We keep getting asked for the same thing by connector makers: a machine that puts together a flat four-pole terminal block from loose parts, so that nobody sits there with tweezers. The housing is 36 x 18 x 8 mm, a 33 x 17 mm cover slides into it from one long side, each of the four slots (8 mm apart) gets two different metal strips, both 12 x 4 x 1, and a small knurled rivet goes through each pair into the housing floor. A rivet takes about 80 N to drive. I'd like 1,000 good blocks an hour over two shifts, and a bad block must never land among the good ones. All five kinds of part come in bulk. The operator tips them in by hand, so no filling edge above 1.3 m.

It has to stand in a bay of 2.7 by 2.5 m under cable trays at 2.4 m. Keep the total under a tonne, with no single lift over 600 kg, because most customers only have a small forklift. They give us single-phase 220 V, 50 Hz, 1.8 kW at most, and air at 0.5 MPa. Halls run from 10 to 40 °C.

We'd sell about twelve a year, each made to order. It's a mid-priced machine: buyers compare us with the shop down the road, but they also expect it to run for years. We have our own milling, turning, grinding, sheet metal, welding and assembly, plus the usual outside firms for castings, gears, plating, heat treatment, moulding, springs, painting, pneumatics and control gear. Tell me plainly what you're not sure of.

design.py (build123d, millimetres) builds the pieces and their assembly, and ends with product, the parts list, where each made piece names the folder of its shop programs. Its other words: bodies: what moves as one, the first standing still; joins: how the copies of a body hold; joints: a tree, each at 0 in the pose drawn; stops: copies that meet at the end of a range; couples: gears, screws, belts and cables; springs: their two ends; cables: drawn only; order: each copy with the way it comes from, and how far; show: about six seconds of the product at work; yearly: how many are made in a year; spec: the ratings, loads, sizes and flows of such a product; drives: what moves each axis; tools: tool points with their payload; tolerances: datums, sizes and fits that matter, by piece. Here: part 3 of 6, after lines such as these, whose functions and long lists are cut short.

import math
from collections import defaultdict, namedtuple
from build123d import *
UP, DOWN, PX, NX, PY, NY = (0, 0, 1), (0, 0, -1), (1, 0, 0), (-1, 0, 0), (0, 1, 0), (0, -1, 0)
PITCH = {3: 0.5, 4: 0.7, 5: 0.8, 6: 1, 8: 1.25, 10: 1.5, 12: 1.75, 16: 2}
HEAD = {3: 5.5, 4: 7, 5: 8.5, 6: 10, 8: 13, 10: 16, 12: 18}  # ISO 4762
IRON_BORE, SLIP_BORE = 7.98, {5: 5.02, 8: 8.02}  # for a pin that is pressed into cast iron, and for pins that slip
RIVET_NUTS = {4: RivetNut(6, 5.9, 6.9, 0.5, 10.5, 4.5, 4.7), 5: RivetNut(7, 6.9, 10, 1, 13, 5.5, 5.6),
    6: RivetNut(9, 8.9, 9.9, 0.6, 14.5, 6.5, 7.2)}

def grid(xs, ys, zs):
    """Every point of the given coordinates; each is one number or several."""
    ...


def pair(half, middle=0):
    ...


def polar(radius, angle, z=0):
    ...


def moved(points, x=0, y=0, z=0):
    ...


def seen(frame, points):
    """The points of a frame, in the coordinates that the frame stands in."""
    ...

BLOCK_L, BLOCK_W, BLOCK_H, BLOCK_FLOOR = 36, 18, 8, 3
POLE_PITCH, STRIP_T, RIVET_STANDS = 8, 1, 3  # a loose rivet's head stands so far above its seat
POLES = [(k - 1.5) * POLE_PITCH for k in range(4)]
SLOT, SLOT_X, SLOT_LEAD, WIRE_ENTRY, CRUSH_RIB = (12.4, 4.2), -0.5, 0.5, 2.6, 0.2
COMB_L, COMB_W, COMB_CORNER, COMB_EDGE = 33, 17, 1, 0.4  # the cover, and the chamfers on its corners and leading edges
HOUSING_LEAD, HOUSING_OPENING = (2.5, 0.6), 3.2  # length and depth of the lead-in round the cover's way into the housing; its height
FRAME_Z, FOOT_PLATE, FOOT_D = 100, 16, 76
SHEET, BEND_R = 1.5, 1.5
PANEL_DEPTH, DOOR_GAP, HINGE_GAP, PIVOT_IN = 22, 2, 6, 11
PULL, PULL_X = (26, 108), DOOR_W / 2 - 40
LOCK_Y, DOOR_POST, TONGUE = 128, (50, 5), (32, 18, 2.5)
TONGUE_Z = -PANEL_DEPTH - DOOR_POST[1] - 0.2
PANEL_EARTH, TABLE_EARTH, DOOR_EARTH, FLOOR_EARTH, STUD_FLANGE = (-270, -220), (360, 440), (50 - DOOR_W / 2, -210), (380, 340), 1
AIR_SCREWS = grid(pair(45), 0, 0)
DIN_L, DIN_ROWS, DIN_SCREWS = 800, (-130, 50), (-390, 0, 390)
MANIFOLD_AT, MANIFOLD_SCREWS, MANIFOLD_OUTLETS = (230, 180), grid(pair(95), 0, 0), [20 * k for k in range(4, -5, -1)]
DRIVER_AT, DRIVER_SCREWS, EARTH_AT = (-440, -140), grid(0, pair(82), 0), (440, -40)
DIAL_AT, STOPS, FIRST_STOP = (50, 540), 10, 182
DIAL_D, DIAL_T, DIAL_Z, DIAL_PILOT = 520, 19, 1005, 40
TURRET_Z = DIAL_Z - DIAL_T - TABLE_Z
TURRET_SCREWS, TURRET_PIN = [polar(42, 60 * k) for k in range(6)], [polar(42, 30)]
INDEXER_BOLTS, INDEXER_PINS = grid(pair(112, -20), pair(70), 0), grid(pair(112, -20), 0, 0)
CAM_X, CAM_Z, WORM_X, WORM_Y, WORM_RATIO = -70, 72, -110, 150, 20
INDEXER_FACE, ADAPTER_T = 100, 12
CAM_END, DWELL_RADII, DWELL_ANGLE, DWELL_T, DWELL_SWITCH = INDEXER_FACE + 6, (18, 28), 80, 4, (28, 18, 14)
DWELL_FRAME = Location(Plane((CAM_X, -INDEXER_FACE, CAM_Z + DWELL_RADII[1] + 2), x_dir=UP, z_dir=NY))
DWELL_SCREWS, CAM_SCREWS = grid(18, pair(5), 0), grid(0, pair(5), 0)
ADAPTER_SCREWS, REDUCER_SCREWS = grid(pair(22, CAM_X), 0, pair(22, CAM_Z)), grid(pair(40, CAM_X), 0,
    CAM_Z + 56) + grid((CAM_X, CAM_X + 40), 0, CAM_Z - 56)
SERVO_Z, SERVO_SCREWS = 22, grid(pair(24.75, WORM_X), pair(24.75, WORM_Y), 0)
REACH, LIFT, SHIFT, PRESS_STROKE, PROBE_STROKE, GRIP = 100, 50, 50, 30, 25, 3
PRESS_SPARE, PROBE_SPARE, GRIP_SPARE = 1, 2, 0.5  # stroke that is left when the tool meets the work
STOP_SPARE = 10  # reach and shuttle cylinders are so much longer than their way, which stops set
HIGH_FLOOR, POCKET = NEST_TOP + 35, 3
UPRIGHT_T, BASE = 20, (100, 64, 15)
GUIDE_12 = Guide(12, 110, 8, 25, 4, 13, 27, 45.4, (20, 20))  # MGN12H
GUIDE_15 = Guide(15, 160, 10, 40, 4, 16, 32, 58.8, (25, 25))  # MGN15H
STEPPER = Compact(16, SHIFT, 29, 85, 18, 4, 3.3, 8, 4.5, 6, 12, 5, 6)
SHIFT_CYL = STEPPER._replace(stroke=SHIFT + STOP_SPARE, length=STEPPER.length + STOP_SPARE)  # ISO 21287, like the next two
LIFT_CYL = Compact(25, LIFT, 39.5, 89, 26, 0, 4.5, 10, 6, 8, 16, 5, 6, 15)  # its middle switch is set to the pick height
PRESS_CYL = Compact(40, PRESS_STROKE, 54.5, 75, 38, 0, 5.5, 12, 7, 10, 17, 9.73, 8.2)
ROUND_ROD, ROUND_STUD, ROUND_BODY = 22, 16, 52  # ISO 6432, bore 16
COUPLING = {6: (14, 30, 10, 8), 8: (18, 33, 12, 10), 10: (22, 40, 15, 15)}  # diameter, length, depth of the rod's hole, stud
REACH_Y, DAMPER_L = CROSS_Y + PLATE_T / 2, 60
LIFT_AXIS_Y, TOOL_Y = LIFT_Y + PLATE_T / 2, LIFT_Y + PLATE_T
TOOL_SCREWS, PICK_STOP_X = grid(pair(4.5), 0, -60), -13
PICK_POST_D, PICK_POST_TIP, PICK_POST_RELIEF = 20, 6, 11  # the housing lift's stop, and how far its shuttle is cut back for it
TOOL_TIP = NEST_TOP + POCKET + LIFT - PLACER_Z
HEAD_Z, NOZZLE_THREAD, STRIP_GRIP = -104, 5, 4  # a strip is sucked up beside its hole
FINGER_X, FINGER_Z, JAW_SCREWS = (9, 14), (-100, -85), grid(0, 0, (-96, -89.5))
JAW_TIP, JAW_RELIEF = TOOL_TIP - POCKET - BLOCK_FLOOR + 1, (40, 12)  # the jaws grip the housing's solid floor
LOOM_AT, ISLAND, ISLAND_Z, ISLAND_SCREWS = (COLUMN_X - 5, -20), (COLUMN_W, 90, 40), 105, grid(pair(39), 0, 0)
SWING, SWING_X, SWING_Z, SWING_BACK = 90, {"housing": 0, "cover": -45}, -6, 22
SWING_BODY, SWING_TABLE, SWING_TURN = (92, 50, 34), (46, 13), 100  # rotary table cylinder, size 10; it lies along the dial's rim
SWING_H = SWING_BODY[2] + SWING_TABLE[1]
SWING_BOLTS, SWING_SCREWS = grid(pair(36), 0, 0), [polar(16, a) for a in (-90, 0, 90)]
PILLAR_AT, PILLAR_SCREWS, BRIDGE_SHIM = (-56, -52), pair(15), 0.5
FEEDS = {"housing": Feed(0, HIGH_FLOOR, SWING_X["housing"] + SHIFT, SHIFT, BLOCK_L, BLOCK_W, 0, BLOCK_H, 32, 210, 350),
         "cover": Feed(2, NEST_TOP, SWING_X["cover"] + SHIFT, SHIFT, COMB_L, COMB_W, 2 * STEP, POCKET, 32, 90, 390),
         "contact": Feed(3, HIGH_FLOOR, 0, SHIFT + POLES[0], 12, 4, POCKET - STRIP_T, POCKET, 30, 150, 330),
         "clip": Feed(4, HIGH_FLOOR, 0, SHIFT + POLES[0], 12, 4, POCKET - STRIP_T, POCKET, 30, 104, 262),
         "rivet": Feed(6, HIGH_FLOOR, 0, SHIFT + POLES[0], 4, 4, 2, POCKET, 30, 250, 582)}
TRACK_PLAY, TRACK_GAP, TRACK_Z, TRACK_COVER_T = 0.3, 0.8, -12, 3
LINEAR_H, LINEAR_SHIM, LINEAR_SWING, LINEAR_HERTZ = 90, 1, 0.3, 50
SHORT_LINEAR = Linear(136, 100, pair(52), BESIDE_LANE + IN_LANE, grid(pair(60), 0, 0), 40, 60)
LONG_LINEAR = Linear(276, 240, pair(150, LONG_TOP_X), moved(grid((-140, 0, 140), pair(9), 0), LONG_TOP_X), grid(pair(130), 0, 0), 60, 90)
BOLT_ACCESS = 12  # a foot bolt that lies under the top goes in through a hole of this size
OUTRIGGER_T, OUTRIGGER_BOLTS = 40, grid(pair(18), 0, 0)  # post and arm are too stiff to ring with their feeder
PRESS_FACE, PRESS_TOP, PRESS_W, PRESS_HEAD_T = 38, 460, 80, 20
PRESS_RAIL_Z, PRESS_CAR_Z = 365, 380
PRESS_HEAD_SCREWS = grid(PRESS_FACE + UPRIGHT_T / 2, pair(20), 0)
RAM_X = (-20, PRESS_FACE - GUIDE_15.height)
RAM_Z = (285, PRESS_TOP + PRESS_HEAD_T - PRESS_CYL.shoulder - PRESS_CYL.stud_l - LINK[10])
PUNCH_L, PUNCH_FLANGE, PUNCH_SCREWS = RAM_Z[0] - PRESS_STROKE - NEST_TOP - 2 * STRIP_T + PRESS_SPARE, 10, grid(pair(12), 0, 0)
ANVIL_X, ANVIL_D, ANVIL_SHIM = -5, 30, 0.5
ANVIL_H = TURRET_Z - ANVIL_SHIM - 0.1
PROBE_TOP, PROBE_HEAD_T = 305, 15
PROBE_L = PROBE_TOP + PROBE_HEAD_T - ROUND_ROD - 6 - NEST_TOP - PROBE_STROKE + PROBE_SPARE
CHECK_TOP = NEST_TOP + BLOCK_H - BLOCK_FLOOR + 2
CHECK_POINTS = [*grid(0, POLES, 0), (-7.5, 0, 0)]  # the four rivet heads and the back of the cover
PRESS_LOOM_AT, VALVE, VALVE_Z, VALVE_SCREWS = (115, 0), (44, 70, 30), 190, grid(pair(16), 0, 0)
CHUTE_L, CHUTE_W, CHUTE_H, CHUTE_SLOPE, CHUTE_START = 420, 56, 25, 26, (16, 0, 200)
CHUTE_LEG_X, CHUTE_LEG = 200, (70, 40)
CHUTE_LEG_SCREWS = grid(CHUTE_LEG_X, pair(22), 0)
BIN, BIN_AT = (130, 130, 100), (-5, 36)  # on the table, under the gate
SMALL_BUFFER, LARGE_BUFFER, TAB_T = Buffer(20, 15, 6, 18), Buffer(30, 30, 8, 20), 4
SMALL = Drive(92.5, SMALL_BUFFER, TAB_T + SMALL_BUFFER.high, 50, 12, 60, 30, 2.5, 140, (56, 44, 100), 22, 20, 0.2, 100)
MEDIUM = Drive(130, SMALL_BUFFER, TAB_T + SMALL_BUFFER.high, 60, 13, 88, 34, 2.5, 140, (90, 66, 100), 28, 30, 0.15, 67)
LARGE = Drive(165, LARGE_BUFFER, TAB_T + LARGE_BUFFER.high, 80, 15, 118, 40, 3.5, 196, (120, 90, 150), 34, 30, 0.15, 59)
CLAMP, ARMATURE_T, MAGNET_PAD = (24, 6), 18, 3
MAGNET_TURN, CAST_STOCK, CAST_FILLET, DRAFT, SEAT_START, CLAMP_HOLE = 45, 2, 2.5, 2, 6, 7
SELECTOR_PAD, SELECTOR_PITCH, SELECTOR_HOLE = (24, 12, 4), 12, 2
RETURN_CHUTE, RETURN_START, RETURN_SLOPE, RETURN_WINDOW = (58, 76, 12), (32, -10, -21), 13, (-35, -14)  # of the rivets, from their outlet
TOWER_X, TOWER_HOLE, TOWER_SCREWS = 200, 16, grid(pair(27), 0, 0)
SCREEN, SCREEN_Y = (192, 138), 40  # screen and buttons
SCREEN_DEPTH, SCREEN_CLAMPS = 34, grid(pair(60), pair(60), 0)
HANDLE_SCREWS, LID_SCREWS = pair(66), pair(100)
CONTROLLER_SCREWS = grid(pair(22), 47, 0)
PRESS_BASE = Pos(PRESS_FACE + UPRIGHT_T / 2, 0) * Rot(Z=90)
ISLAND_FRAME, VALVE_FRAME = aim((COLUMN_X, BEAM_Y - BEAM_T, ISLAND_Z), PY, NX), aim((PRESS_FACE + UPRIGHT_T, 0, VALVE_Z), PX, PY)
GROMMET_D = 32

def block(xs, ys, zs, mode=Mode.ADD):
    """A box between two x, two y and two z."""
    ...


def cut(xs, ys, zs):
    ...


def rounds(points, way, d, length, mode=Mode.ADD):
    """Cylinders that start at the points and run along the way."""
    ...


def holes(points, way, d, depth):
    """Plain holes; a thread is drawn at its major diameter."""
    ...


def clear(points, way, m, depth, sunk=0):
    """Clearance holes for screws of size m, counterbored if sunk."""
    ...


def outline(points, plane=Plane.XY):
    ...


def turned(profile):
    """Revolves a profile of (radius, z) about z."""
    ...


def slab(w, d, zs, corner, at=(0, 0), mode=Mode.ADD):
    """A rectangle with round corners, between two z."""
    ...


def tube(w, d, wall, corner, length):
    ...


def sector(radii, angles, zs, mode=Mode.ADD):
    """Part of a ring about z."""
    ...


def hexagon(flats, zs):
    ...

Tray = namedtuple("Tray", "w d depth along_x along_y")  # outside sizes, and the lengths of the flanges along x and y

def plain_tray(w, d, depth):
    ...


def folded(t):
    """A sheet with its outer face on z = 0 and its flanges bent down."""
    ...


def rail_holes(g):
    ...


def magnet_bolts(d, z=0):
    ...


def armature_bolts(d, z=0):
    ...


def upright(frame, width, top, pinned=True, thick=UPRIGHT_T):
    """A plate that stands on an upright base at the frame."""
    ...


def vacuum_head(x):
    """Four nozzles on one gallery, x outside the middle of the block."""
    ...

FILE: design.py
def nozzle(short):
    """0.6 bar of vacuum on its bore hold 0.1 N, 25 times a strip's weight."""
    tip = TOOL_TIP - HEAD_Z + short
    with BuildPart() as part:
        turned([(0.75, NOZZLE_THREAD), (1.5, NOZZLE_THREAD), (2, NOZZLE_THREAD - 0.5), (2, 1.2), (1.5, 1.2), (1.5, 0), (3.25, 0),
            (3.25, -2.6), (1.8, -4), (1.8, tip), (0.75, tip)])
    return part.part


def make_vacuum_head():
    return vacuum_head(STRIP_GRIP)


def make_rivet_head():
    return vacuum_head(0)


def make_nozzle():
    return nozzle(0)


def make_rivet_nozzle():
    return nozzle(RIVET_STANDS)


def make_jaw():
    back = FINGER_X[1] + 5
    with BuildPart() as part:
        block((BLOCK_W / 2 + GRIP - GRIP_SPARE, back), pair(5), (JAW_TIP, FINGER_Z[1] - 1))
        cut((0, FINGER_X[1]), pair(5), FINGER_Z)
        clear(moved(JAW_SCREWS, back), NX, 3, 5)
    return part.part


# ---- Presses and probe

PRESS_RAIL = grid(PRESS_FACE, 0, [PRESS_RAIL_Z + s for s in rail_holes(GUIDE_15)])
RAM_SCREWS, RAM_SEAT = grid(RAM_X[0], pair(GUIDE_15.screws[1] / 2), pair(GUIDE_15.screws[0] / 2, PRESS_CAR_Z)), 17
PRESS_CYL_SCREWS = grid(pair(PRESS_CYL.holes / 2), pair(PRESS_CYL.holes / 2), 0)


def make_press_column():
    with BuildPart() as part:
        upright(PRESS_BASE, PRESS_W, PRESS_TOP)
        holes(PRESS_RAIL, PX, 3, 11)
        holes(moved(PRESS_HEAD_SCREWS, z=PRESS_TOP), DOWN, 8, 21)
        holes(seen(VALVE_FRAME, VALVE_SCREWS), NX, 4, 14)
    return part.part


def make_probe_column():
    with BuildPart() as part:
        upright(PRESS_BASE, PRESS_W, PROBE_TOP)
        holes(moved(PRESS_HEAD_SCREWS, z=PROBE_TOP), DOWN, 8, 21)
        holes(seen(VALVE_FRAME, VALVE_SCREWS), NX, 4, 14)
    return part.part


def make_check_column():
    with BuildPart() as part:
        upright(PRESS_BASE, PRESS_W, CHECK_TOP)
        holes(moved(PRESS_HEAD_SCREWS, z=CHECK_TOP), DOWN, 5, 14)
        holes(seen(VALVE_FRAME, VALVE_SCREWS), NX, 4, 14)
    return part.part


def make_check_plate():
    """Holds five fibres over the finished block; a missing or proud rivet, or a missing cover, opens the gate."""
    with BuildPart() as part:
        slab(PRESS_FACE + UPRIGHT_T + 14, 2 * 28, (0, TRACK_COVER_T), 4, ((PRESS_FACE + UPRIGHT_T - 14) / 2, 0))
        holes(CHECK_POINTS, UP, 4, TRACK_COVER_T)
        clear(PRESS_HEAD_SCREWS, UP, 5, TRACK_COVER_T)
    return part.part


def make_press_head():
    with BuildPart() as part:
        block((-30, PRESS_FACE + UPRIGHT_T), pair(30), (0, PRESS_HEAD_T))
        holes([(0, 0, 0)], UP, 25, PRESS_HEAD_T)
        holes(PRESS_CYL_SCREWS, UP, 5, PRESS_HEAD_T)
        clear(moved(PRESS_HEAD_SCREWS, z=PRESS_HEAD_T), DOWN, 8, PRESS_HEAD_T, 9)
    return part.part


def make_probe_head():
    back, half = PRESS_FACE + UPRIGHT_T, BASE[1] / 2
    with BuildPart() as part:
        extrude(outline([(-16, -14), (PRESS_FACE, -half), (back, -half), (back, half), (PRESS_FACE, half), (-16, 14)]), PROBE_HEAD_T,
            dir=UP)
        holes([(0, 0, 0)], UP, 16, PROBE_HEAD_T)
        clear(PRESS_HEAD_SCREWS, UP, 8, PROBE_HEAD_T)
    return part.part


def make_ram():
    deep = RAM_X[1] - RAM_X[0]
    with BuildPart() as part:
        block(RAM_X, pair(18), RAM_Z)
        clear(RAM_SCREWS, PX, 3, deep, deep - RAM_SEAT)
        holes([(0, 0, RAM_Z[1])], DOWN, 10, 21)
        holes(moved(PUNCH_SCREWS, z=RAM_Z[0]), UP, 5, 15)
    return part.part


SEAT_TEETH, STAKE_TEETH, TOOTH_H = (10, 3.6), (3, 3), 5


def punch_blank(teeth, stock=0):
    """Four teeth at the pitch of the poles; z runs from the ram's face toward the work. Both ends are ground."""
    with BuildPart() as part:
        block(pair(18), pair(BLOCK_L / 2 - 2), (-stock, PUNCH_FLANGE))
        block(pair(6), pair(BLOCK_L / 2 - 2), (PUNCH_FLANGE, PUNCH_L - TOOTH_H))
        for y in POLES:
            block(pair(teeth[0] / 2), pair(teeth[1] / 2, y), (PUNCH_L - TOOTH_H, PUNCH_L + stock))
        clear(moved(PUNCH_SCREWS, z=-stock), UP, 5, PUNCH_FLANGE + stock)
    return part.part


def punch(teeth):
    with BuildPart() as part:
        add(punch_blank(teeth))
        shoulder = part.faces().filter_by(Plane.XY).filter_by_position(Axis.Z, PUNCH_L - TOOTH_H - 0.1, PUNCH_L - TOOTH_H + 0.1)[0]
        shank = part.edges().filter_by(Axis.Y).filter_by_position(Axis.Z, PUNCH_FLANGE - 0.1,
            PUNCH_FLANGE + 0.1).filter_by_position(Axis.X, -7, 7)
        fillet([*shank, *(edge for wire in shoulder.inner_wires() for edge in wire.edges())], 0.5)
    return part.part


def make_seat_punch():
    return punch(SEAT_TEETH)


def make_stake_punch():
    return punch(STAKE_TEETH)


def make_anvil():
    """Shimmed to 0.1 under the dial, it takes the press's force."""
    r = ANVIL_D / 2
    with BuildPart() as part:
        turned([(0, 0), (r - 0.5, 0), (r, 0.5), (r, ANVIL_H - 2), (r - 2, ANVIL_H), (0, ANVIL_H)])
        holes([(0, 0, 0)], UP, 8, 22)
    return part.part


def make_pick_post():
    """The housing lift's stop screw lands on its tip, so the rotary table bears none of the lift's force."""
    r, tip, top, shoulder = PICK_POST_D / 2, PICK_POST_TIP / 2, HIGH_FLOOR + POCKET, HIGH_FLOOR + SWING_Z - 2
    with BuildPart() as part:
        turned([(0, 0), (r - 0.5, 0), (r, 0.5), (r, shoulder - (r - tip)), (tip, shoulder), (tip, top - 0.2), (tip - 0.2, top), (0, top)])
        holes([(0, 0, 0)], UP, 8, 22)
    return part.part


def make_probe_tip():
    """The lower switch is set to the floor of a housing that lies right: in an empty nest the tip runs past it, on any other short of it."""
    with BuildPart() as part:
        turned([(0, 0), (5.5, 0), (6, -0.5), (6, -22), (3, -28), (3, 0.5 - PROBE_L), (2.5, -PROBE_L), (0, -PROBE_L)])
        holes([(0, 0, 0)], DOWN, 6, 15)
    return part.part


# ---- Chutes

CHUTE_TRAY, BIN_TRAY = Tray(CHUTE_L, CHUTE_W, CHUTE_H, CHUTE_L, 0), plain_tray(*BIN)
RETURN_TRAY = Tray(*RETURN_CHUTE, RETURN_CHUTE[0], 0)
CHUTE_LEG_H = CHUTE_START[2] - (CHUTE_LEG_X - CHUTE_START[0]) * math.tan(math.radians(CHUTE_SLOPE))
CHUTE_FOOT_T, CHUTE_TUBE = 3, 20


def tray(t):
    with BuildPart() as part:
        folded(t)
    return part.part


def make_good_chute():
    return tray(CHUTE_TRAY)


def make_return_chute():
    """Takes the rivets that fall from their outlet back through the wall of the bowl."""
    return tray(RETURN_TRAY)


def make_reject_bin():
    return tray(BIN_TRAY)


def make_chute_leg():
    high = CHUTE_LEG_H - CHUTE_FOOT_T
    with BuildPart() as part:
        tube(CHUTE_TUBE, CHUTE_TUBE, SHEET, 2, high + CHUTE_TUBE)
        split(bisect_by=Plane((0, 0, high), z_dir=(math.tan(math.radians(CHUTE_SLOPE)), 0, 1)), keep=Keep.BOTTOM)
    return part.part


def make_chute_foot():
    with BuildPart() as part:
        slab(CHUTE_LEG[1], CHUTE_LEG[0], (0, CHUTE_FOOT_T), 4)
        clear(moved(CHUTE_LEG_SCREWS, -CHUTE_LEG_X), UP, 5, CHUTE_FOOT_T)
    return part.part


# ---- Standard fasteners: a screw bears on z = 0 and points down


def inner(d, at, way, depth, pitch=None):
    return {"male": False, "d": d, "pitch": pitch or PITCH[d], "from": list(at), "to": [a + w * depth for a, w in zip(at, way)]}


def outer(d, at, way, length, pitch=None):
    return {**inner(d, at, way, length, pitch), "male": True}


def socket(flats, top, depth):
    with BuildSketch(Plane.XY.offset(top)) as sketch:
        RegularPolygon(flats / 2, 6, major_radius=False)
    extrude(sketch.sketch, depth, dir=DOWN, mode=Mode.SUBTRACT)


def shank(m, length):
    return [(0, -length), (m / 2 - 0.4, -length), (m / 2, 0.4 - length)]


def make_cap_screw(m, length):
    with BuildPart() as part:
        turned([*shank(m, length), (m / 2, 0), (HEAD[m] / 2, 0), (HEAD[m] / 2, m), (0, m)])
        socket(0.8 * m, m, 0.55 * m)
    return part.part


def make_button_screw(m, length):
    with BuildPart() as part:
        turned([*shank(m, length), (m / 2, 0), (0.95 * m, 0), (0.95 * m, 0.1 * m), (0.7 * m, 0.38 * m), (0.4 * m, 0.55 * m), (0, 0.55 * m)])
        socket(0.6 * m, 0.55 * m, 0.35 * m)
    return part.part


def make_sunk_screw(m, length):
    with BuildPart() as part:
        turned([*shank(m, length), (m / 2, -0.62 * m), (1.12 * m, 0), (0, 0)])
        socket(0.6 * m, 0, 0.4 * m)
    return part.part


def make_set_screw(m, length):
    with BuildPart() as part:
        turned([*shank(m, length), (m / 2, 0), (0, 0)])
        socket(m / 2, 0, m / 2)
    return part.part


def make_tapping_screw(d, length):
    with BuildPart() as part:
        turned([*shank(d, length), (d / 2, 0), (4, 0), (4, 2), (2.5, 3.1), (0, 3.1)])
    return part.part


def make_nut(m, flats, high):
    with BuildPart() as part:
        hexagon(flats, (0, high))
        holes([(0, 0, 0)], UP, m, high)
    return part.part


def make_lock_nut(m, flats, high):
    with BuildPart() as part:
        hexagon(flats, (0, 0.74 * high))
        rounds([(0, 0, 0)], UP, flats - 1, high)
        holes([(0, 0, 0)], UP, m, high)
    return part.part


def rivet_nut(m):
    """The underside of its head lies on z = 0."""
    # Drawn as sold; when it is set, its neck folds out behind the wall and its thread comes up to 2.7 nearer
    n = RIVET_NUTS[m]
    with BuildPart() as part:
        rounds([(0, 0, 0)], UP, n.head, n.head_t)
        rounds([(0, 0, 0)], DOWN, n.body, n.length - n.head_t)
        chamfer(part.faces().sort_by(Axis.Z)[0].edges(), 0.4)
        with Locations((0, 0, (n.head_t - n.length) / 2 - 0.3)):
            with PolarLocations(n.body / 2, 24):  # straight knurl
                Box(0.3, 0.06 * n.body, n.length - n.head_t - 0.6, mode=Mode.SUBTRACT)
        holes([(0, 0, n.head_t)], DOWN, m, n.length)
        holes([(0, 0, n.head_t)], DOWN, n.neck, n.length - n.thread)
    return part.part


def rivet_nut_threads(m):
    n = RIVET_NUTS[m]
    return [inner(m, (0, 0, n.head_t - n.length + n.thread), DOWN, n.thread)]


def make_washer(bore, d, thick):
    with BuildPart() as part:
        sector((bore / 2, d / 2), (0, 360), (0, thick))
    return part.part


def make_dowel(d, length):
    with BuildPart() as part:
        turned([(0, 0), (d / 2 - 0.4, 0), (d / 2, 0.8), (d / 2, length - 0.8), (d / 2 - 0.4, length), (0, length)])
    return part.part


def make_diamond_pin(d, length, head, land, head_d=None):
    """Its head bears only on two lands at +y and -y, so it takes up an error in the distance to its round partner."""
    with BuildPart() as part:
        add(make_dowel(head_d or d, length))
        if head_d:
            add(make_dowel(d, length - head))
        for side in (-1, 1):
            relief = [(side * x, y) for x, y in ((land / 2, d / 2), (0.36 * d, 0), (land / 2, -d / 2), (d, -d / 2), (d, d / 2))]
            extrude(outline(relief, Plane.XY.offset(length - head)), head, dir=UP, mode=Mode.SUBTRACT)
    return part.part


def make_rivet_nut_m4():
    return rivet_nut(4)


def make_rivet_nut_m5():
    return rivet_nut(5)


def make_rivet_nut_m6():
    return rivet_nut(6)


def make_anvil_shim():
    return make_washer(9, ANVIL_D, ANVIL_SHIM)


def strip_shim(w, d, thick, screws, m):
    with BuildPart() as part:
        block(pair(w / 2), pair(d / 2), (0, thick))
        clear(screws, UP, m, thick)
    return part.part


def make_feeder_shim():
    """Peeled until the track lies one step above its shuttle."""
    return strip_shim(SHORT_LINEAR.length, UPRIGHT_T, LINEAR_SHIM, SHORT_LINEAR.bolts, 6)


def make_long_feeder_shim():
    return strip_shim(LONG_LINEAR.length, OUTRIGGER_T, LINEAR_SHIM, LONG_LINEAR.bolts, 6)


def make_bridge_shim():
    return strip_shim(UPRIGHT_T, 50, BRIDGE_SHIM, grid(0, PILLAR_SCREWS, 0), 3)


def make_earth_stud():
    with BuildPart() as part:
        turned([(0, 0), (6, 0), (6, STUD_FLANGE), (2, STUD_FLANGE), (2, STUD_FLANGE + 10), (0, STUD_FLANGE + 10)])
    return part.part


def make_seam_washer():
    return make_washer(5.3, 22, 1.2)


def make_door_washer():
    return make_washer(10.5, 20, DOOR_GAP)


def make_thrust_washer():
    return make_washer(40.2, 50, 1)


def make_switch_nut():
    return make_nut(22, 28, 5)


def make_gland_nut():
    return make_nut(20, 26, 5)


def make_circlip():
    with BuildPart() as part:
        sector((18.75, 23.5), (8, 352), (0, 1.75))
    return part.part


def make_friction_screw():
    return make_set_screw(8, 18)


PIVOT_D, PIVOT_L, PIVOT_THREAD, PIVOT_NECK, PIVOT_RELIEF, PIVOT_HEAD = 8, 10, 11, (4.58, 2.6), 2, (13, 5.5)


def make_door_pivot():
    """Its shoulder seats on z = 0."""
    with BuildPart() as part:
        rounds([(0, 0, PIVOT_L)], UP, *PIVOT_HEAD)
        chamfer(part.edges().group_by(Axis.Z)[-1], 0.04 * PIVOT_HEAD[0])
        socket(4, PIVOT_L + PIVOT_HEAD[1], 3.3)
        rounds([(0, 0, PIVOT_L)], DOWN, 0.94 * PIVOT_D, PIVOT_RELIEF)
        rounds([(0, 0, 0)], UP, PIVOT_D, PIVOT_L - PIVOT_RELIEF)
        chamfer(part.edges().group_by(Axis.Z)[0], 0.03 * PIVOT_D)
        rounds([(0, 0, 0)], DOWN, *PIVOT_NECK)
        rounds([(0, 0, -PIVOT_NECK[1])], DOWN, 6, PIVOT_THREAD - PIVOT_NECK[1])
        chamfer(part.edges().group_by(Axis.Z)[0], 0.6)
    return part.part


# ---- Bought fittings

FOOT_NAME = "levelling foot M16 x 85, base 76, chromed, rubber pad, 800 kg"


def make_levelling_foot():
    r = FOOT_D / 2
    with BuildPart() as part:
        turned([(0, 6), (r, 6), (r, 12), (r - 5, 17), (13, 37), (8, 40), (8, 131), (7, 132), (0, 132)])
        hexagon(19, (40, 48))
    return part.part


def make_foot_pad():
    with BuildPart() as part:
        turned([(0, 0), (FOOT_D / 2 - 5, 0), (FOOT_D / 2 - 3, 6), (0, 6)])
    return part.part


def bushing(hole, bore, length, lip):
    with BuildPart() as part:
        turned([(bore / 2, 2), (hole / 2 + lip, 2), (hole / 2 + lip, 0), (hole / 2, 0), (hole / 2, -length), (bore / 2, -length)])
    return part.part


def make_table_grommet():
    return bushing(GROMMET_D, 28, 14, 3)


def make_lead_gland():
    with BuildPart() as part:
        turned([(3, 19), (5, 19), (7, 16), (7, 0), (6, 0), (6, -5), (3, -5)])
        for zs in ((0, 3), (8, 15)):
            hexagon(14, zs)
        holes([(0, 0, 19)], DOWN, 6, 24)
    return part.part


def make_gland():
    with BuildPart() as part:
        turned([(6, 26), (10, 26), (12, 22), (12, 0), (10, 0), (10, -9), (6, -9)])
    return part.part


def make_door_pull():
    with BuildPart() as part:
        slab(PULL[0] + 8, PULL[1] + 8, (0, 2.5), 4)
        slab(*PULL, (-17, 0), 2)
        slab(PULL[0] - 4, PULL[1] - 12, (-15, 2.5), 3, mode=Mode.SUBTRACT)
    return part.part


LOCK_NAME = "quarter-turn cam lock with key, barrel M22 x 1.5"


def make_door_lock():
    with BuildPart() as part:
        turned([(7, 6), (12, 6), (14, 3), (14, 0), (11, 0), (11, TONGUE_Z + 2), (6.05, TONGUE_Z + 2), (6.05, 3), (7, 3)])
    return part.part


def make_lock_core():
    with BuildPart() as part:
        turned([(0, 6), (6.95, 6), (6.95, 3.05), (6, 3.05), (6, TONGUE_Z + 1.95), (8, TONGUE_Z + 1.95), (8, TONGUE_Z), (0, TONGUE_Z)])
        block(pair(4), pair(4), (TONGUE_Z - TONGUE[2] + 0.1, TONGUE_Z))
        holes([(0, 0, TONGUE_Z - TONGUE[2])], UP, 6, 12)
        cut(pair(1), pair(4), (-6, 6))
    return part.part


def make_lock_tongue():
    long, wide, thick = TONGUE
    with BuildPart() as part:
        slab(long + wide / 2, wide, (TONGUE_Z - thick, TONGUE_Z), 5, ((long - wide / 2) / 2, 0))
        cut(pair(4.03), pair(4.03), (TONGUE_Z - thick, TONGUE_Z))
    return part.part


def make_box_handle():
    half = HANDLE_SCREWS[1]
    with BuildPart() as part:
        with BuildSketch(Plane.XZ) as sketch:
            Polygon((-half - 10, 0), (-half - 10, 16), (12 - half, 40), (half - 12, 40), (half + 10, 16), (half + 10, 0), (half - 10, 0),
                (half - 10, 14), (half - 22, 28), (22 - half, 28), (10 - half, 14), (10 - half, 0), align=None)
            fillet([v for v in sketch.vertices() if v.Y > 1], 8)
        extrude(amount=9, both=True)
        holes(grid(HANDLE_SCREWS, 0, 0), UP, 6, 12)
    return part.part


# ---- Guides and pneumatics


def guide_rail(g):
    with BuildPart() as part:
        block(pair(g.length / 2), pair(g.size / 2), (0, g.rail_h))
        for side in (-1, 1):
            cut(pair(g.length / 2), pair(1, side * g.size / 2), pair(1, g.rail_h - 3))
        holes(grid(rail_holes(g), 0, g.rail_h), DOWN, 3.5, g.rail_h)
        holes(grid(rail_holes(g), 0, g.rail_h), DOWN, 6, 4.5)
    return part.part


def carriage_holes(g):
    return grid(pair(g.screws[0] / 2), pair(g.screws[1] / 2), g.height)


def guide_carriage(g):
    with BuildPart() as part:
        block(pair(g.carriage / 2 - 7), pair(g.width / 2), (g.rail_h - 5.5, g.height))
        block(pair(g.carriage / 2), pair(g.width / 2 - 0.4), (g.rail_h - 5.5, g.height - 0.5))
        cut(pair(g.carriage / 2), pair(g.size / 2 + 0.05), (0, g.rail_h + 0.05))
        for side in (-1, 1):
            block(pair(g.carriage / 2), pair(0.95, side * g.size / 2), pair(0.95, g.rail_h - 3))
        holes(carriage_holes(g), DOWN, 3, 4)
    return part.part


def compact_holes(c, z):
    return grid(pair(c.holes / 2), pair(c.holes / 2), z)


def compact_ports(c):
    return grid(0, -c.side / 2, (-c.port_in, c.port_in - c.length))


def compact_switches(c):
    """Where the leads leave the switches, which lie in a groove of the +x face."""
    return grid(c.side / 2, 0, (-20, 20 - c.length, *[20 - c.length + c.middle] * bool(c.middle)))


def compact_body(c):
    """The front face lies on z = 0, the rod points up and the ports face -y."""
    half = c.side / 2
    with BuildPart() as part:
        slab(c.side, c.side, (-c.length, 0), c.side / 10)
        for x, y in ((half, 0), (-half, 0), (0, half)):
            cut(pair(2.6, x), pair(2.6, y), (12 - c.length, -12))
        for _, _, z in compact_switches(c):
            block((half - 2.6, half), pair(2.2), pair(7, z))
        holes(compact_holes(c, 0), DOWN, c.through, c.length)
        if c.screw:
            holes(compact_holes(c, 0), DOWN, c.screw, 2 * c.screw)
        holes(compact_ports(c), PY, c.port, 5)
        holes([(0, 0, 0)], DOWN, c.rod + 0.1, c.length - 12)
    return part.part


def compact_rod(c):
    with BuildPart() as part:
        turned([(0, 12.5 - c.length), (c.rod / 2, 12.5 - c.length), (c.rod / 2, c.shoulder), (c.stud / 2, c.shoulder),
            (c.stud / 2, c.shoulder + c.stud_l), (0, c.shoulder + c.stud_l)])
    return part.part


def compact_name(c):
    count = "three" if c.middle else "two"
    return f"compact air cylinder {c.bore} x {c.stroke}, outside thread M{c.stud}, with {count} magnetic switches 24 V"


def compact_threads(c):
    return [*(inner(c.screw, p, DOWN, 2 * c.screw) for p in compact_holes(c, 0) if c.screw),
        *(inner(c.port, p, PY, 5, PORT_PITCH[c.port]) for p in compact_ports(c))]


STEPPER_NAME = "electric cylinder 29 x 50, closed-loop stepper motor with driver 24 V 1.2 A, lead screw, 60 N, 200 mm/s"
STEPPER_SOCKET = (STEPPER.side, -STEPPER.side / 2, -30)


def make_stepper_cylinder():
    """Mounts like the shuttles' air cylinder; the motor lies beside the screw, at +x."""
    c = STEPPER
    with BuildPart() as part:
        slab(c.side, c.side, (-c.length, 0), c.side / 10)
        slab(c.side, c.side, (-c.length, -18), c.side / 10, (c.side + 1, 0))
        block((0, c.side), pair(c.side / 2), (-c.length, 12 - c.length))
        holes(compact_holes(c, 0), DOWN, c.screw, 8)
        holes([(0, 0, 0)], DOWN, c.rod + 0.1, c.length - 12)
    return part.part


def round_ports(stroke):
    return grid(0, 10, (-6, 6 - ROUND_BODY - stroke))


def round_switches(stroke):
    return grid(14, 0, (-20, 22 - ROUND_BODY - stroke))


def round_body(stroke):
    """ISO 6432: the shoulder behind the nose lies on z = 0, the ports face +y."""
    end = -ROUND_BODY - stroke
    with BuildPart() as part:
        turned([(3.05, 15), (8, 15), (8, 0), (10, 0), (10, -12), (8.65, -12), (8.65, end + 12), (10, end + 12), (10, end), (0, end),
            (0, end + 12), (8, end + 12), (8, -12), (3.05, -12)])
        for x, _, z in round_switches(stroke):
            sector((8.5, 9.4), (0, 360), pair(3, z))
            block((8.5, x), pair(3), pair(7, z))
        holes(round_ports(stroke), NY, 5, 4.5)
    return part.part


def round_rod(stroke, out=0):
    """It stands so far out."""
    low, high, tip = out + 12.1 - ROUND_BODY - stroke, out - 12.05 - stroke, out + ROUND_ROD + ROUND_STUD
    with BuildPart() as part:
        turned([(0, low), (7.95, low), (7.95, high), (3, high), (3, tip), (0, tip)])
    return part.part


def round_threads(stroke):
    return [outer(16, (0, 0, 0), UP, 15, 1.5), *(inner(5, p, NY, 4.5) for p in round_ports(stroke))]


def coupling(m):
    """Its stud goes into the slide at z = 0; the rod screws in from above."""
    d, length, depth, stud = COUPLING[m]
    with BuildPart() as part:
        turned([*shank(m, stud), (m / 2, 0), (d / 2 - 2, 0), (d / 2 - 2, 8), (d / 2, 8), (d / 2, length), (m / 2, length),
            (m / 2, length - depth), (0, length - depth)])
        hexagon(d - 3, (1, 6))
    return part.part


def coupling_threads(m):
    _, length, depth, stud = COUPLING[m]
    return [outer(m, (0, 0, 0), DOWN, stud, ROD_PITCH[m]), inner(m, (0, 0, length), DOWN, depth, ROD_PITCH[m])]


def port_elbow(port, knob, stud=4):
    """Screws in at z = 0; the hose goes in from +x."""
    r = port / 2 + 2
    with BuildPart() as part:
        turned([*shank(port, stud), (port / 2, 0), (r, 0), (r, 14),
            *([(2, 14), (2, 18), (r - 1, 18), (r - 1, 24), (0, 24)] if knob else [(0, 14)])])
        rounds([(0, 0, HOSE_MOUTH[2])], PX, 8, HOSE_MOUTH[0])
    return part.part


PORT_PITCH, ROD_PITCH, HOSE_MOUTH = {5: 0.8, 9.73: 0.907}, {6: 1, 8: 1.25, 10: 1.25}, (17, 0, 8)
REACH_STROKE = REACH + STOP_SPARE


def make_small_rail():
    return guide_rail(GUIDE_12)


def make_small_carriage():
    return guide_carriage(GUIDE_12)


def make_large_rail():
    return guide_rail(GUIDE_15)


def make_large_carriage():
    return guide_carriage(GUIDE_15)


def make_shuttle_cylinder():
    return compact_body(SHIFT_CYL)


def make_shuttle_rod():
    return compact_rod(SHIFT_CYL)


def make_stepper_rod():
    return compact_rod(STEPPER)


def make_lift_cylinder():
    return compact_body(LIFT_CYL)


def make_lift_rod():
    return compact_rod(LIFT_CYL)


def make_press_cylinder():
    return compact_body(PRESS_CYL)


def make_press_rod():
    return compact_rod(PRESS_CYL)


def make_reach_cylinder():
    return round_body(REACH_STROKE)


def make_reach_rod():
    return round_rod(REACH_STROKE, STOP_SPARE / 2)


def make_probe_cylinder():
    return round_body(PROBE_STROKE)


def make_probe_rod():
    return round_rod(PROBE_STROKE)


def make_small_coupling():
    return coupling(6)


def make_lift_coupling():
    return coupling(8)


def make_large_coupling():
    return coupling(10)


def make_throttle():
    return port_elbow(5, True)


def make_press_throttle():
    return port_elbow(9.73, True)


def make_cap_throttle():
    return port_elbow(9.73, True)


def make_track_jet():
    return port_elbow(5, True, TRACK_COVER_T)


def make_push_in_elbow():
    return port_elbow(5, False)


def make_shock_absorber():
    with BuildPart() as part:
        turned([(0, 0), (3.3, 0), (3.3, 3), (4, 3), (4, DAMPER_L), (0, DAMPER_L)])
    return part.part


SWING_NAME = "rotary table air cylinder size 10, 90 degrees, 0.89 N m, two shock absorbers and two magnetic switches 24 V"
SWING_PORTS, SWING_SWITCHES = [(-30, -SWING_BODY[1] / 2, -23), (-14, -SWING_BODY[1] / 2, -37)], grid(-SWING_BODY[0] / 2, -20, (-30, -40))


def make_swing_cylinder():
    """The top of its table lies on z = 0. The shock absorbers in its end set both ends of the swing."""
    long, wide, high = SWING_BODY
    with BuildPart() as part:
        slab(long, wide, (-SWING_H, high - SWING_H), 3)
        rounds(grid(long / 2, pair(12), high / 2 - SWING_H), PX, 8, 20)
        rounds(grid(long / 2, pair(12), high / 2 - SWING_H), PX, 13, 4)
        holes([(0, 0, 0)], DOWN, 20.1, SWING_H - 4)
        holes([(0, 0, -20)], DOWN, 32.1, 8.1)
        clear(SWING_BOLTS, DOWN, 5, SWING_H)
        holes(SWING_PORTS, PY, 5, 5)
    return part.part


def make_swing_table():
    d, high = SWING_TABLE
    with BuildPart() as part:
        rounds([(0, 0, 0)], DOWN, d, high - 0.5)
        rounds([(0, 0, 0)], DOWN, 20, SWING_H - 5)
        rounds([(0, 0, -20.05)], DOWN, 32, 8)  # its bearing
        holes(SWING_SCREWS, DOWN, 4, 10)
        holes([(0, 0, 0)], DOWN, SLIP_BORE[5], 12)
    return part.part


GRIPPER_NAME = "parallel gripper with air cylinder, bore 16, 3 mm a finger, 34 N, with magnetic switch 24 V"
GRIPPER_PORTS = grid(0, -TOOL_Y, (-47, -72))


def make_gripper():
    top = FINGER_Z[1]
    with BuildPart() as part:
        block(pair(16), pair(TOOL_Y), (top, -40))
        cut(pair(15), pair(3.05), (top, top + 5))
        cut(pair(15), pair(4.55), (top + 2, top + 5))
        clear(moved(TOOL_SCREWS, y=-TOOL_Y), NY, 4, -2 * TOOL_Y)
        holes(GRIPPER_PORTS, NY, 5, 5)
    return part.part


def make_gripper_finger():
    top = FINGER_Z[1]
    with BuildPart() as part:
        block(FINGER_X, pair(4), (FINGER_Z[0], top - 0.1))
        block((4, 14.95), pair(3), (top - 0.1, top + 2.05))
        block((4, 14.95), pair(4.5), (top + 2.05, top + 4.95))
        holes(moved(JAW_SCREWS, FINGER_X[1]), NX, 3, 5)
    return part.part


SIDE_FIBRE = (6, 0, 5)


def fibre_head(plate):
    """A right-angle head; the fibre leaves along +x."""
    with BuildPart() as part:
        rounds([(0, 0, 0)], DOWN, 4, plate)
        hexagon(7, (0, 2.4))
        rounds([(0, 0, 0)], UP, 5, 8)
        rounds([(0, 0, SIDE_FIBRE[2])], PX, 3, SIDE_FIBRE[0])
    return part.part


def make_fibre_sensor():
    return fibre_head(TRACK_COVER_T)


def make_check_fibre():
    return fibre_head(TRACK_COVER_T)


def make_selector_fibre():
    return fibre_head(SELECTOR_PAD[2])


def make_dwell_switch():
    """Its sensing face lies on x = 0."""
    long, wide, high = DWELL_SWITCH
    with BuildPart() as part:
        block((0, long), pair(wide / 2), (0, high))
        clear(DWELL_SCREWS, UP, 3, high)
    return part.part


# ---- Vibrators

LINEAR_NAME = "linear feeder with electromagnetic actuator 220 V 30 VA 50 Hz, for a track of up to 1 kg and 400 mm"
LONG_LINEAR_NAME = "linear feeder with electromagnetic actuator 220 V 50 VA 50 Hz, for a track of up to 1.5 kg and 600 mm"


def linear_feeder(unit):
    """The track's seat lies on z = 0; the side covers hide the magnet and the two spring packs."""
    half = unit.case / 2
    with BuildPart() as part:
        block(pair(half - 2), pair(26), (12 - LINEAR_H, -12))
        block(pair(half), pair(28), (14 - LINEAR_H, -3))
        cut(pair(half + 2), pair(20.05), (-10.05, 0))
        for side, way in ((-28, NY), (28, PY)):
            rounds(grid(pair(half - 12), side, (-16, -62)) + grid(pair(half - 36), side, -62), way, 9, 3)
            rounds(grid(sorted(set(pair(half - 50))), side, (-18, -42)), way, 18, 5)
    return part.part


def linear_feeder_base(unit):
    with BuildPart() as part:
        slab(unit.length, 56, (-LINEAR_H, 12 - LINEAR_H), 5)
        clear(unit.bolts, DOWN, 6, LINEAR_H)
    return part.part


def linear_feeder_top(unit):
    with BuildPart() as part:
        block(unit.top, pair(20), (-10, 0))
        holes(unit.screws, DOWN, 4, 10)
        if unit is LONG_LINEAR:
            holes(unit.bolts[-1:], DOWN, BOLT_ACCESS, 10)
    return part.part


def make_linear_feeder():
    return linear_feeder(SHORT_LINEAR)


def make_linear_feeder_base():
    return linear_feeder_base(SHORT_LINEAR)


def make_linear_feeder_top():
    return linear_feeder_top(SHORT_LINEAR)


def make_long_linear_feeder():
    return linear_feeder(LONG_LINEAR)


def make_long_linear_feeder_base():
    return linear_feeder_base(LONG_LINEAR)


def make_long_linear_feeder_top():
    return linear_feeder_top(LONG_LINEAR)

def magnet(d):
    """An E core with its coil, on a foot."""
    long, wide, high = d.magnet
    with BuildPart() as part:
        with Locations(Rot(Z=MAGNET_TURN)):
            Box(long + 32, wide / 2, 8, align=(Align.CENTER, Align.CENTER, Align.MIN))
            Box(long, wide / 2, high, align=(Align.CENTER, Align.CENTER, Align.MIN))
            with Locations((0, 0, high * 0.68)):
                Box(long * 0.66, wide, high * 0.54)
            with Locations(*grid(pair(long / 4), 0, high)):
                Box(long / 6, wide, high * 0.1, mode=Mode.SUBTRACT)
        clear(magnet_bolts(d), UP, 6, 8)
    return part.part


def armature(d):
    with BuildPart() as part:
        with Locations(Rot(Z=MAGNET_TURN)):
            Box(d.magnet[0], d.magnet[1] / 2, ARMATURE_T, align=(Align.CENTER, Align.CENTER, Align.MAX))
        holes(armature_bolts(d), DOWN, 6, ARMATURE_T - 2)
    return part.part


def rubber_foot(b):
    with BuildPart() as part:
        turned([(0, -b.stud), (b.m / 2, -b.stud), (b.m / 2, 0), (b.d / 2, 0), (b.d / 2, b.high), (b.m / 2, b.high),
            (b.m / 2, b.high + b.stud), (0, b.high + b.stud)])
    return part.part


def rubber_foot_threads(b):
    return [outer(b.m, (0, 0, 0), DOWN, b.stud), outer(b.m, (0, 0, b.high), UP, b.stud)]


def make_small_magnet():
    return magnet(SMALL)


def make_medium_magnet():
    return magnet(MEDIUM)


def make_large_magnet():
    return magnet(LARGE)


def make_small_armature():
    return armature(SMALL)


def make_medium_armature():
    return armature(MEDIUM)


def make_large_armature():
    return armature(LARGE)


def make_small_rubber_foot():
    return rubber_foot(SMALL_BUFFER)


def make_large_rubber_foot():
    return rubber_foot(LARGE_BUFFER)


# ---- Indexer and its drive, about the dial's axis on the table

INDEXER_NAME = "roller cam indexer gearbox, 10 stops, tapered roller bearings and lip seals, 420 N m"
REDUCER_NAME, SERVO_NAME = "worm reducer size 40, 20:1, hollow shaft 18", "AC servo motor 220 V 400 W, 1.27 N m, 3000 rpm, 17-bit encoder"
BEARING_ZS, WORM_BEARING, REDUCER_Y = (14, 116), (7, 15), INDEXER_FACE + ADAPTER_T


def make_indexer_housing():
    top = TURRET_Z - 16
    with BuildPart() as part:
        slab(200, 2 * INDEXER_FACE, (0, top), 10, (-20, 0))
        slab(250, 2 * INDEXER_FACE, (0, 14), 10, (-20, 0))
        slab(170, 170, (BEARING_ZS[0] + 19, BEARING_ZS[1]), 10, (-20, 0), Mode.SUBTRACT)
        holes([(0, 0, BEARING_ZS[0])], UP, 68, BEARING_ZS[1] + 19 - BEARING_ZS[0])
        holes([(0, 0, top)], DOWN, 40.1, 12)
        holes([(CAM_X, INDEXER_FACE, CAM_Z)], NY, 18.1, 2 * INDEXER_FACE)
        holes(INDEXER_PINS, UP, 8, 14)
        holes(seen(DWELL_FRAME, DWELL_SCREWS), PY, 3, 9)
        clear(INDEXER_BOLTS, UP, 10, 14)
        holes(moved(ADAPTER_SCREWS, y=INDEXER_FACE), NY, 6, 12)
    return part.part


def make_turret_bearing():
    return make_washer(40.04, 68, 19)


def make_turret():
    low, high = BEARING_ZS[0] + 19, BEARING_ZS[1]
    with BuildPart() as part:
        turned([(0, low - 18), (20, low - 18), (20, low), (26, low), (26, CAM_Z - 14), (34, CAM_Z - 14), (34, CAM_Z + 14),
            (26, CAM_Z + 14), (26, high), (20, high), (20, TURRET_Z - 15), (55, TURRET_Z - 15),
                (55, TURRET_Z), (DIAL_PILOT / 2, TURRET_Z), (DIAL_PILOT / 2, TURRET_Z + 11), (DIAL_PILOT / 2 - 1, TURRET_Z + 12),
                (0, TURRET_Z + 12)])
        for k in range(STOPS):
            rounds([polar(30, k * 360 / STOPS, CAM_Z)], polar(1, k * 360 / STOPS), 14, 16)
        holes(moved(TURRET_SCREWS, z=TURRET_Z), DOWN, 8, 14)
        holes(moved(TURRET_PIN, z=TURRET_Z), DOWN, 6, 12)
    return part.part


def make_index_cam():
    """Along z; its rib, which leads the turret's rollers, is not drawn."""
    with BuildPart() as part:
        turned([(0, -CAM_END), (9, -CAM_END), (9, -26), (29, -26), (24.5, -16), (22.8, -6), (22.8, 6), (24.5, 16), (29, 26), (9, 26),
            (9, 186), (0, 186)])
        block(pair(3), (0, 11.5), (125, 175))
        holes(seen(Rot(Z=90), moved(CAM_SCREWS, z=-CAM_END)), UP, 4, 10)
    return part.part


def make_reducer_case():
    with BuildPart() as part:
        block(pair(50, CAM_X), (REDUCER_Y, REDUCER_Y + 8), pair(66, CAM_Z))
        block((WORM_X - 32, CAM_X + 42), (REDUCER_Y + 8, WORM_Y + 36), (SERVO_Z, CAM_Z + 46))
        holes([(CAM_X, REDUCER_Y, CAM_Z)], PY, 30.1, 80)
        holes([(CAM_X, WORM_Y - 12, CAM_Z)], PY, 62, 24)
        holes([(WORM_X, WORM_Y, SERVO_Z)], UP, 20.1, 86)
        holes([(WORM_X, WORM_Y, SERVO_Z)], UP, 50, 3)
        holes([(WORM_X, WORM_Y, SERVO_Z + WORM_BEARING[0] - 0.05)], UP, 28.1, WORM_BEARING[1] - WORM_BEARING[0] + 0.1)
        clear(moved(REDUCER_SCREWS, y=REDUCER_Y), PY, 6, 8)
        holes(moved(SERVO_SCREWS, z=SERVO_Z), UP, 5, 10)
    return part.part


def make_worm_wheel():
    with BuildPart() as part:
        turned([(9, REDUCER_Y + 1), (15, REDUCER_Y + 1), (15, WORM_Y - 11.9), (29.5, WORM_Y - 11.9), (29.5, WORM_Y + 11.9),
            (15, WORM_Y + 11.9), (15, WORM_Y + 36), (9, WORM_Y + 36)])
        cut(pair(3), (0, 11.8), (REDUCER_Y, WORM_Y + 36))
    return part.part


def make_worm():
    with BuildPart() as part:
        turned([(7, 5), (10, 5), (10, 85.9), (0, 85.9), (0, 32), (7, 32)])
        sector((10, 14), (0, 360), WORM_BEARING)
        cut(pair(2.5), (0, 9.2), (5, 32))
    return part.part


def make_servo_motor():
    with BuildPart() as part:
        slab(60, 60, (-100, 0), 4)
        for x, y, _ in moved(SERVO_SCREWS, -WORM_X, -WORM_Y):
            cut(pair(5.5, x), pair(5.5, y), (-100, -8))
        rounds([(0, 0, 0)], UP, 50, 2.8)
        rounds([(0, 0, -100)], DOWN, 50, 28)  # encoder
        block(pair(10), (-42, -24), (-124, -104))
        block(pair(10), (-42, -29), (-98, -78))
        clear(moved(SERVO_SCREWS, -WORM_X, -WORM_Y), DOWN, 5, 8)
        holes([(0, 0, 3)], DOWN, 14.1, 100)
        holes([(0, 0, -20)], DOWN, 31, 60)
    return part.part


def make_servo_rotor():
    with BuildPart() as part:
        turned([(0, -96.9), (7, -96.9), (7, -79.9), (15, -79.9), (15, -20.1), (7, -20.1), (7, 30), (0, 30)])
        block(pair(2.5), (0, 9), (8, 28))
    return part.part


# ---- Controls


def make_din_rail():
    with BuildPart() as part:
        block(pair(DIN_L / 2), pair(13.5), (0, 7.5))
        block(pair(DIN_L / 2), pair(17.5), (6.5, 7.5))
        cut(pair(DIN_L / 2), pair(12.5), (1, 7.5))
        clear(grid(DIN_SCREWS, 0, 0), UP, 4, 1)
    return part.part


def rail_device(wide, high, deep, terminals):
    """A housing that snaps on the 35 mm rail, with a row of terminals above and below."""
    with BuildPart() as part:
        block(pair(wide / 2), pair(high / 2), (4, deep - 14))
        block(pair(wide / 2), pair(high / 2 - 16), (4, deep))
        cut(pair(wide / 2), pair(17.5), (6.5, 7.5))
        cut(pair(wide / 2), pair(17), (0, 7.5))
        for low, high_y in ((-20, -19), (-17.5, -16.5)):  # frees the sprung latch
            cut(pair(wide / 2), (low, high_y), (0 if low < -19 else 7.5, 22))
        holes(grid([(k + 0.5) * wide / terminals - wide / 2 for k in range(terminals)], pair(high / 2 - 8), deep - 14), DOWN, 4, 3)
    return part.part


RAIL_DEVICES = {"Terminal row": (1, -170, (400, 56, 50, 20)), "Breaker": (0, 256, (36, 84, 76, 2)), "Contactor": (0, 190, (45, 78, 86, 4)),
    "Power supply": (0, 110, (64, 124, 114, 4)),
                "Controller": (1, 200, (284, 90, 86, 16)), "Safety relay": (0, 36, (45, 100, 114, 4)),
                "Relay bank": (0, -90, (128, 80, 70, 8)), "Fuse row": (0, -250, (128, 70, 60, 16))}


def make_terminal_row():
    return rail_device(*RAIL_DEVICES["Terminal row"][2])


def make_breaker():
    return rail_device(*RAIL_DEVICES["Breaker"][2])


def make_contactor():
    return rail_device(*RAIL_DEVICES["Contactor"][2])


def make_power_supply():
    return rail_device(*RAIL_DEVICES["Power supply"][2])


def make_controller():
    return rail_device(*RAIL_DEVICES["Controller"][2])


def make_safety_relay():
    return rail_device(*RAIL_DEVICES["Safety relay"][2])


def make_relay_bank():
    return rail_device(*RAIL_DEVICES["Relay bank"][2])


def make_fuse_row():
    return rail_device(*RAIL_DEVICES["Fuse row"][2])


def valve_block(size, valves, sockets):
    """Its back lies on z = 0; sockets are (points, way)."""
    wide, high, deep = size
    with BuildPart() as part:
        block(pair(wide / 2), pair(high / 2), (0, deep))
        for k in range(valves):
            block(pair(5.5, 13 * (k - (valves - 1) / 2)), pair(high / 2 - 6), (deep, deep + 7))
        for points, way in sockets:
            rounds(points, way, 7, SOCKET)
        clear(grid(pair(wide / 2 - 6), 0, 0), UP, 4, deep)
    return part.part


SOCKET = 4
ISLAND_TOP, ISLAND_SIDE, ISLAND_FEED = grid([27 - 9 * k for k in range(8)], ISLAND[1] / 2, (34, 24)), grid(ISLAND[0] / 2, (-8, 6),
    (32, 18)), grid((0, 11), -ISLAND[1] / 2, 34)
VALVE_TOP, VALVE_FEED = grid((-15, -5, 5, 15), VALVE[1] / 2, 20), grid(pair(5.5), -VALVE[1] / 2, 20)
AMPLIFIER_TOP = grid([8 * k for k in range(-2, 3)], VALVE[1] / 2, 20)


def make_valve_island():
    return valve_block(ISLAND, 5, [(ISLAND_TOP, PY), (ISLAND_SIDE, PX), (ISLAND_FEED, NY)])


def make_single_valve():
    return valve_block(VALVE, 1, [(VALVE_TOP, PY), (VALVE_FEED, NY)])


def make_fibre_amplifiers():
    return valve_block(VALVE, 0, [(AMPLIFIER_TOP, PY), (VALVE_FEED[1:], NY)])


def make_air_manifold():
    with BuildPart() as part:
        block(pair(102), pair(13), (0, 30))
        rounds(grid(MANIFOLD_OUTLETS, 13, 20), PY, 13, 2 * SOCKET)
        rounds([(102, 0, 20)], PX, 13, 2 * SOCKET)
        clear(MANIFOLD_SCREWS, UP, 4, 30)
    return part.part


def make_earth_lug():
    with BuildPart() as part:
        slab(9, 22, (0, 1), 4, (0, -6))
        block(pair(2.5), (-17, -9), (0, 5))
        clear([(0, 0, 0)], UP, 4, 1)
    return part.part


def make_servo_driver():
    with BuildPart() as part:
        block(pair(22), pair(88), (0, 4))
        block(pair(22), pair(75), (0, 140))
        for k in range(3):
            block(pair(8), pair(14, 45 * (k - 1)), (140, 152))
        clear(DRIVER_SCREWS, UP, 4, 4)
    return part.part


def make_air_unit():
    with BuildPart() as part:
        block(pair(66), pair(22), (0, 56))
        rounds(grid((-44, 0), -22, 30), NY, 38, 80)
        rounds(grid(0, 22, 30), PY, 32, 44)
        block(pair(14, 44), (22, 70), (14, 46))
        rounds([(0, 0, 56)], UP, 40, 18)
        rounds([(-66, 0, 30)], NX, 16, 22)
        holes(AIR_SCREWS, UP, 5, 10)
    return part.part


def panel_switch(head, high):
    """For a 22 mm hole; the contact block lies behind the panel."""
    with BuildPart() as part:
        turned([(0, high), (head / 2 - 2, high), (head / 2, high - 3), (head / 2, high / 2), (11, high / 2), (11, 4), (14.5, 4), (14.5, 0),
            (11, 0), (11, -12), (10, -12), (10, -40), (0, -40)])
    return part.part


SWITCH_THREAD = [outer(22, (0, 0, 0), DOWN, 12, 1.5)]


def make_start_button():
    return panel_switch(24, 12)


def make_reset_button():
    return panel_switch(24, 12)


def make_stop_button():
    return panel_switch(24, 12)


def make_emergency_stop():
    return panel_switch(40, 32)


def make_isolator():
    return panel_switch(48, 34)


def make_mains_inlet():
    return panel_switch(44, 44)


def make_screen_clamp():
    """Screwed to the screen's back at the origin; its foot presses on the lid."""
    reach = SCREEN[1] / 2 - SCREEN_CLAMPS[-1][1]
    with BuildPart() as part:
        block(pair(8), (-6, reach + 4), (-2, 0))
        block(pair(8), (reach + 1.5, reach + 4), (0, SCREEN_DEPTH - SHEET))
        clear([(0, 0, 0)], DOWN, 4, 2)
    return part.part


def make_touch_screen():
    with BuildPart() as part:
        slab(SCREEN[0] + 12, SCREEN[1] + 12, (0, 6), 5)
        slab(*SCREEN, (-SCREEN_DEPTH, 0), 1)
        holes(moved(SCREEN_CLAMPS, z=-SCREEN_DEPTH), UP, 4, 9)
        cut(pair(77), pair(43), (5, 6))
    return part.part


FEEDER_CONTROL = "feeder controller 220 V 3 A, two channels with an enable input each, 40 to 400 Hz, fused, with switch and knob"


def make_feeder_controller():
    with BuildPart() as part:
        block(pair(32), pair(40), (0, 58))
        block(pair(28), (40, 53), (0, 2))
        clear(CONTROLLER_SCREWS, UP, 4, 2)
    return part.part


def make_feeder_switch():
    with BuildPart() as part:
        block((-25, -7), (-45, -40), (20, 46))
    return part.part


def make_feeder_knob():
    with BuildPart() as part:
        rounds([(14, -40, 38)], NY, 20, 12)
    return part.part


TOWER_NAME, TOWER_LAMP, TOWER_TOP = "signal tower 24 V 5 W, three lamps and buzzer, on a pole", 58, 180


def make_tower_pole():
    with BuildPart() as part:
        slab(68, 36, (0, 4), 10)
        rounds([(0, 0, 0)], DOWN, TOWER_HOLE - 0.4, 4)  # lines the hole for the cable
        holes([(0, 0, -4)], UP, 12, 8)
        turned([(6, 4), (12, 4), (12, 40), (16, 44), (16, 76), (10, 80), (10, 122), (20, 128), (22, TOWER_TOP), (0, TOWER_TOP), (0, 130),
            (6, 130)])
        clear(TOWER_SCREWS, UP, 4, 4)
        holes(TOWER_SCREWS, UP, 8, RIVET_NUTS[4].head_t)  # in its gasket
    return part.part


def tower_lamp():
    with BuildPart() as part:
        turned([(0, 0), (21, 0), (21, 3), (22, 3), (22, TOWER_LAMP - 2), (20, TOWER_LAMP), (0, TOWER_LAMP)])
    return part.part


def make_green_lamp():
    return tower_lamp()


def make_yellow_lamp():
    return tower_lamp()


def make_red_lamp():
    return tower_lamp()


# ---- The work


def make_block_housing():
    half, face, (lead, by), sill = (COMB_L + TRACK_PLAY) / 2, BLOCK_W / 2, HOUSING_LEAD, BLOCK_FLOOR + HOUSING_OPENING
    with BuildPart() as part:
        slab(BLOCK_W, BLOCK_L, (0, BLOCK_H), 2)
        cut(pair(face - 1), pair(half), (BLOCK_FLOOR, BLOCK_H))
        cut((0, face), pair(half), (BLOCK_FLOOR, sill))  # the cover's way in, under the front rail
        cut((-face, 0), pair(half), (sill, BLOCK_H))  # the low back, which the selector looks over
        sections = []
        for x, more in ((face - lead, 0), (face, by)):
            with BuildSketch(Plane.YZ.offset(x)) as section:
                with Locations((0, (BLOCK_FLOOR + sill) / 2)):
                    Rectangle(2 * (half + more), HOUSING_OPENING + 2 * more)
            sections.append(section.sketch)
        loft(sections, mode=Mode.SUBTRACT)
        for y in pair(half):  # crush ribs centre the cover at the end of its way, and hold it
            crest = y - math.copysign(CRUSH_RIB, y)
            extrude(outline([(1 - face, y), (0, y), (-3, crest), (1 - face, crest)], Plane.XY.offset(BLOCK_FLOOR)), POCKET, dir=UP)
        holes(grid(0, POLES, 0), UP, 1.9, BLOCK_FLOOR)
    return part.part


def make_block_cover():
    """A comb: each slot holds its strips on all sides, has a lead-in on both faces, and opens to +x by a narrower entry for the wire."""
    high = FEEDS["cover"].height - FEEDS["cover"].seat
    with BuildPart() as part:
        block(pair(COMB_W / 2), pair(COMB_L / 2), (0, high))
        chamfer(part.edges().filter_by(Axis.Z), COMB_CORNER)
        chamfer(part.edges().filter_by(Axis.Y).group_by(Axis.X)[0], COMB_EDGE)
        for y in POLES:
            sections = []
            for z, lead in ((0, SLOT_LEAD), (SLOT_LEAD, 0), (high - SLOT_LEAD, 0), (high, SLOT_LEAD)):
                with BuildSketch(Plane.XY.offset(z)) as section:
                    with Locations((SLOT_X, y)):
                        Rectangle(SLOT[0] + 2 * lead, SLOT[1] + 2 * lead)
                sections.append(section.sketch)
            loft(sections, ruled=True, mode=Mode.SUBTRACT)
            cut((0, COMB_W), pair(WIRE_ENTRY / 2, y), (0, high))
    return part.part


# ---- Where every copy stands, on which body, and in what order it goes in
# Screws of the bowls, drives, tracks, dial and slides go in with thread locker, which isn't listed as a join

PLACES, BODIES = defaultdict(list), defaultdict(list, frame=[])
ORDER, JOINS, JOINTS, DRIVES, END_STOPS, COUPLES, TOOLS, CABLES, SPRINGS = ([] for _ in range(9))
SCREWS = {}


def back(way):
    return tuple(-v for v in way)
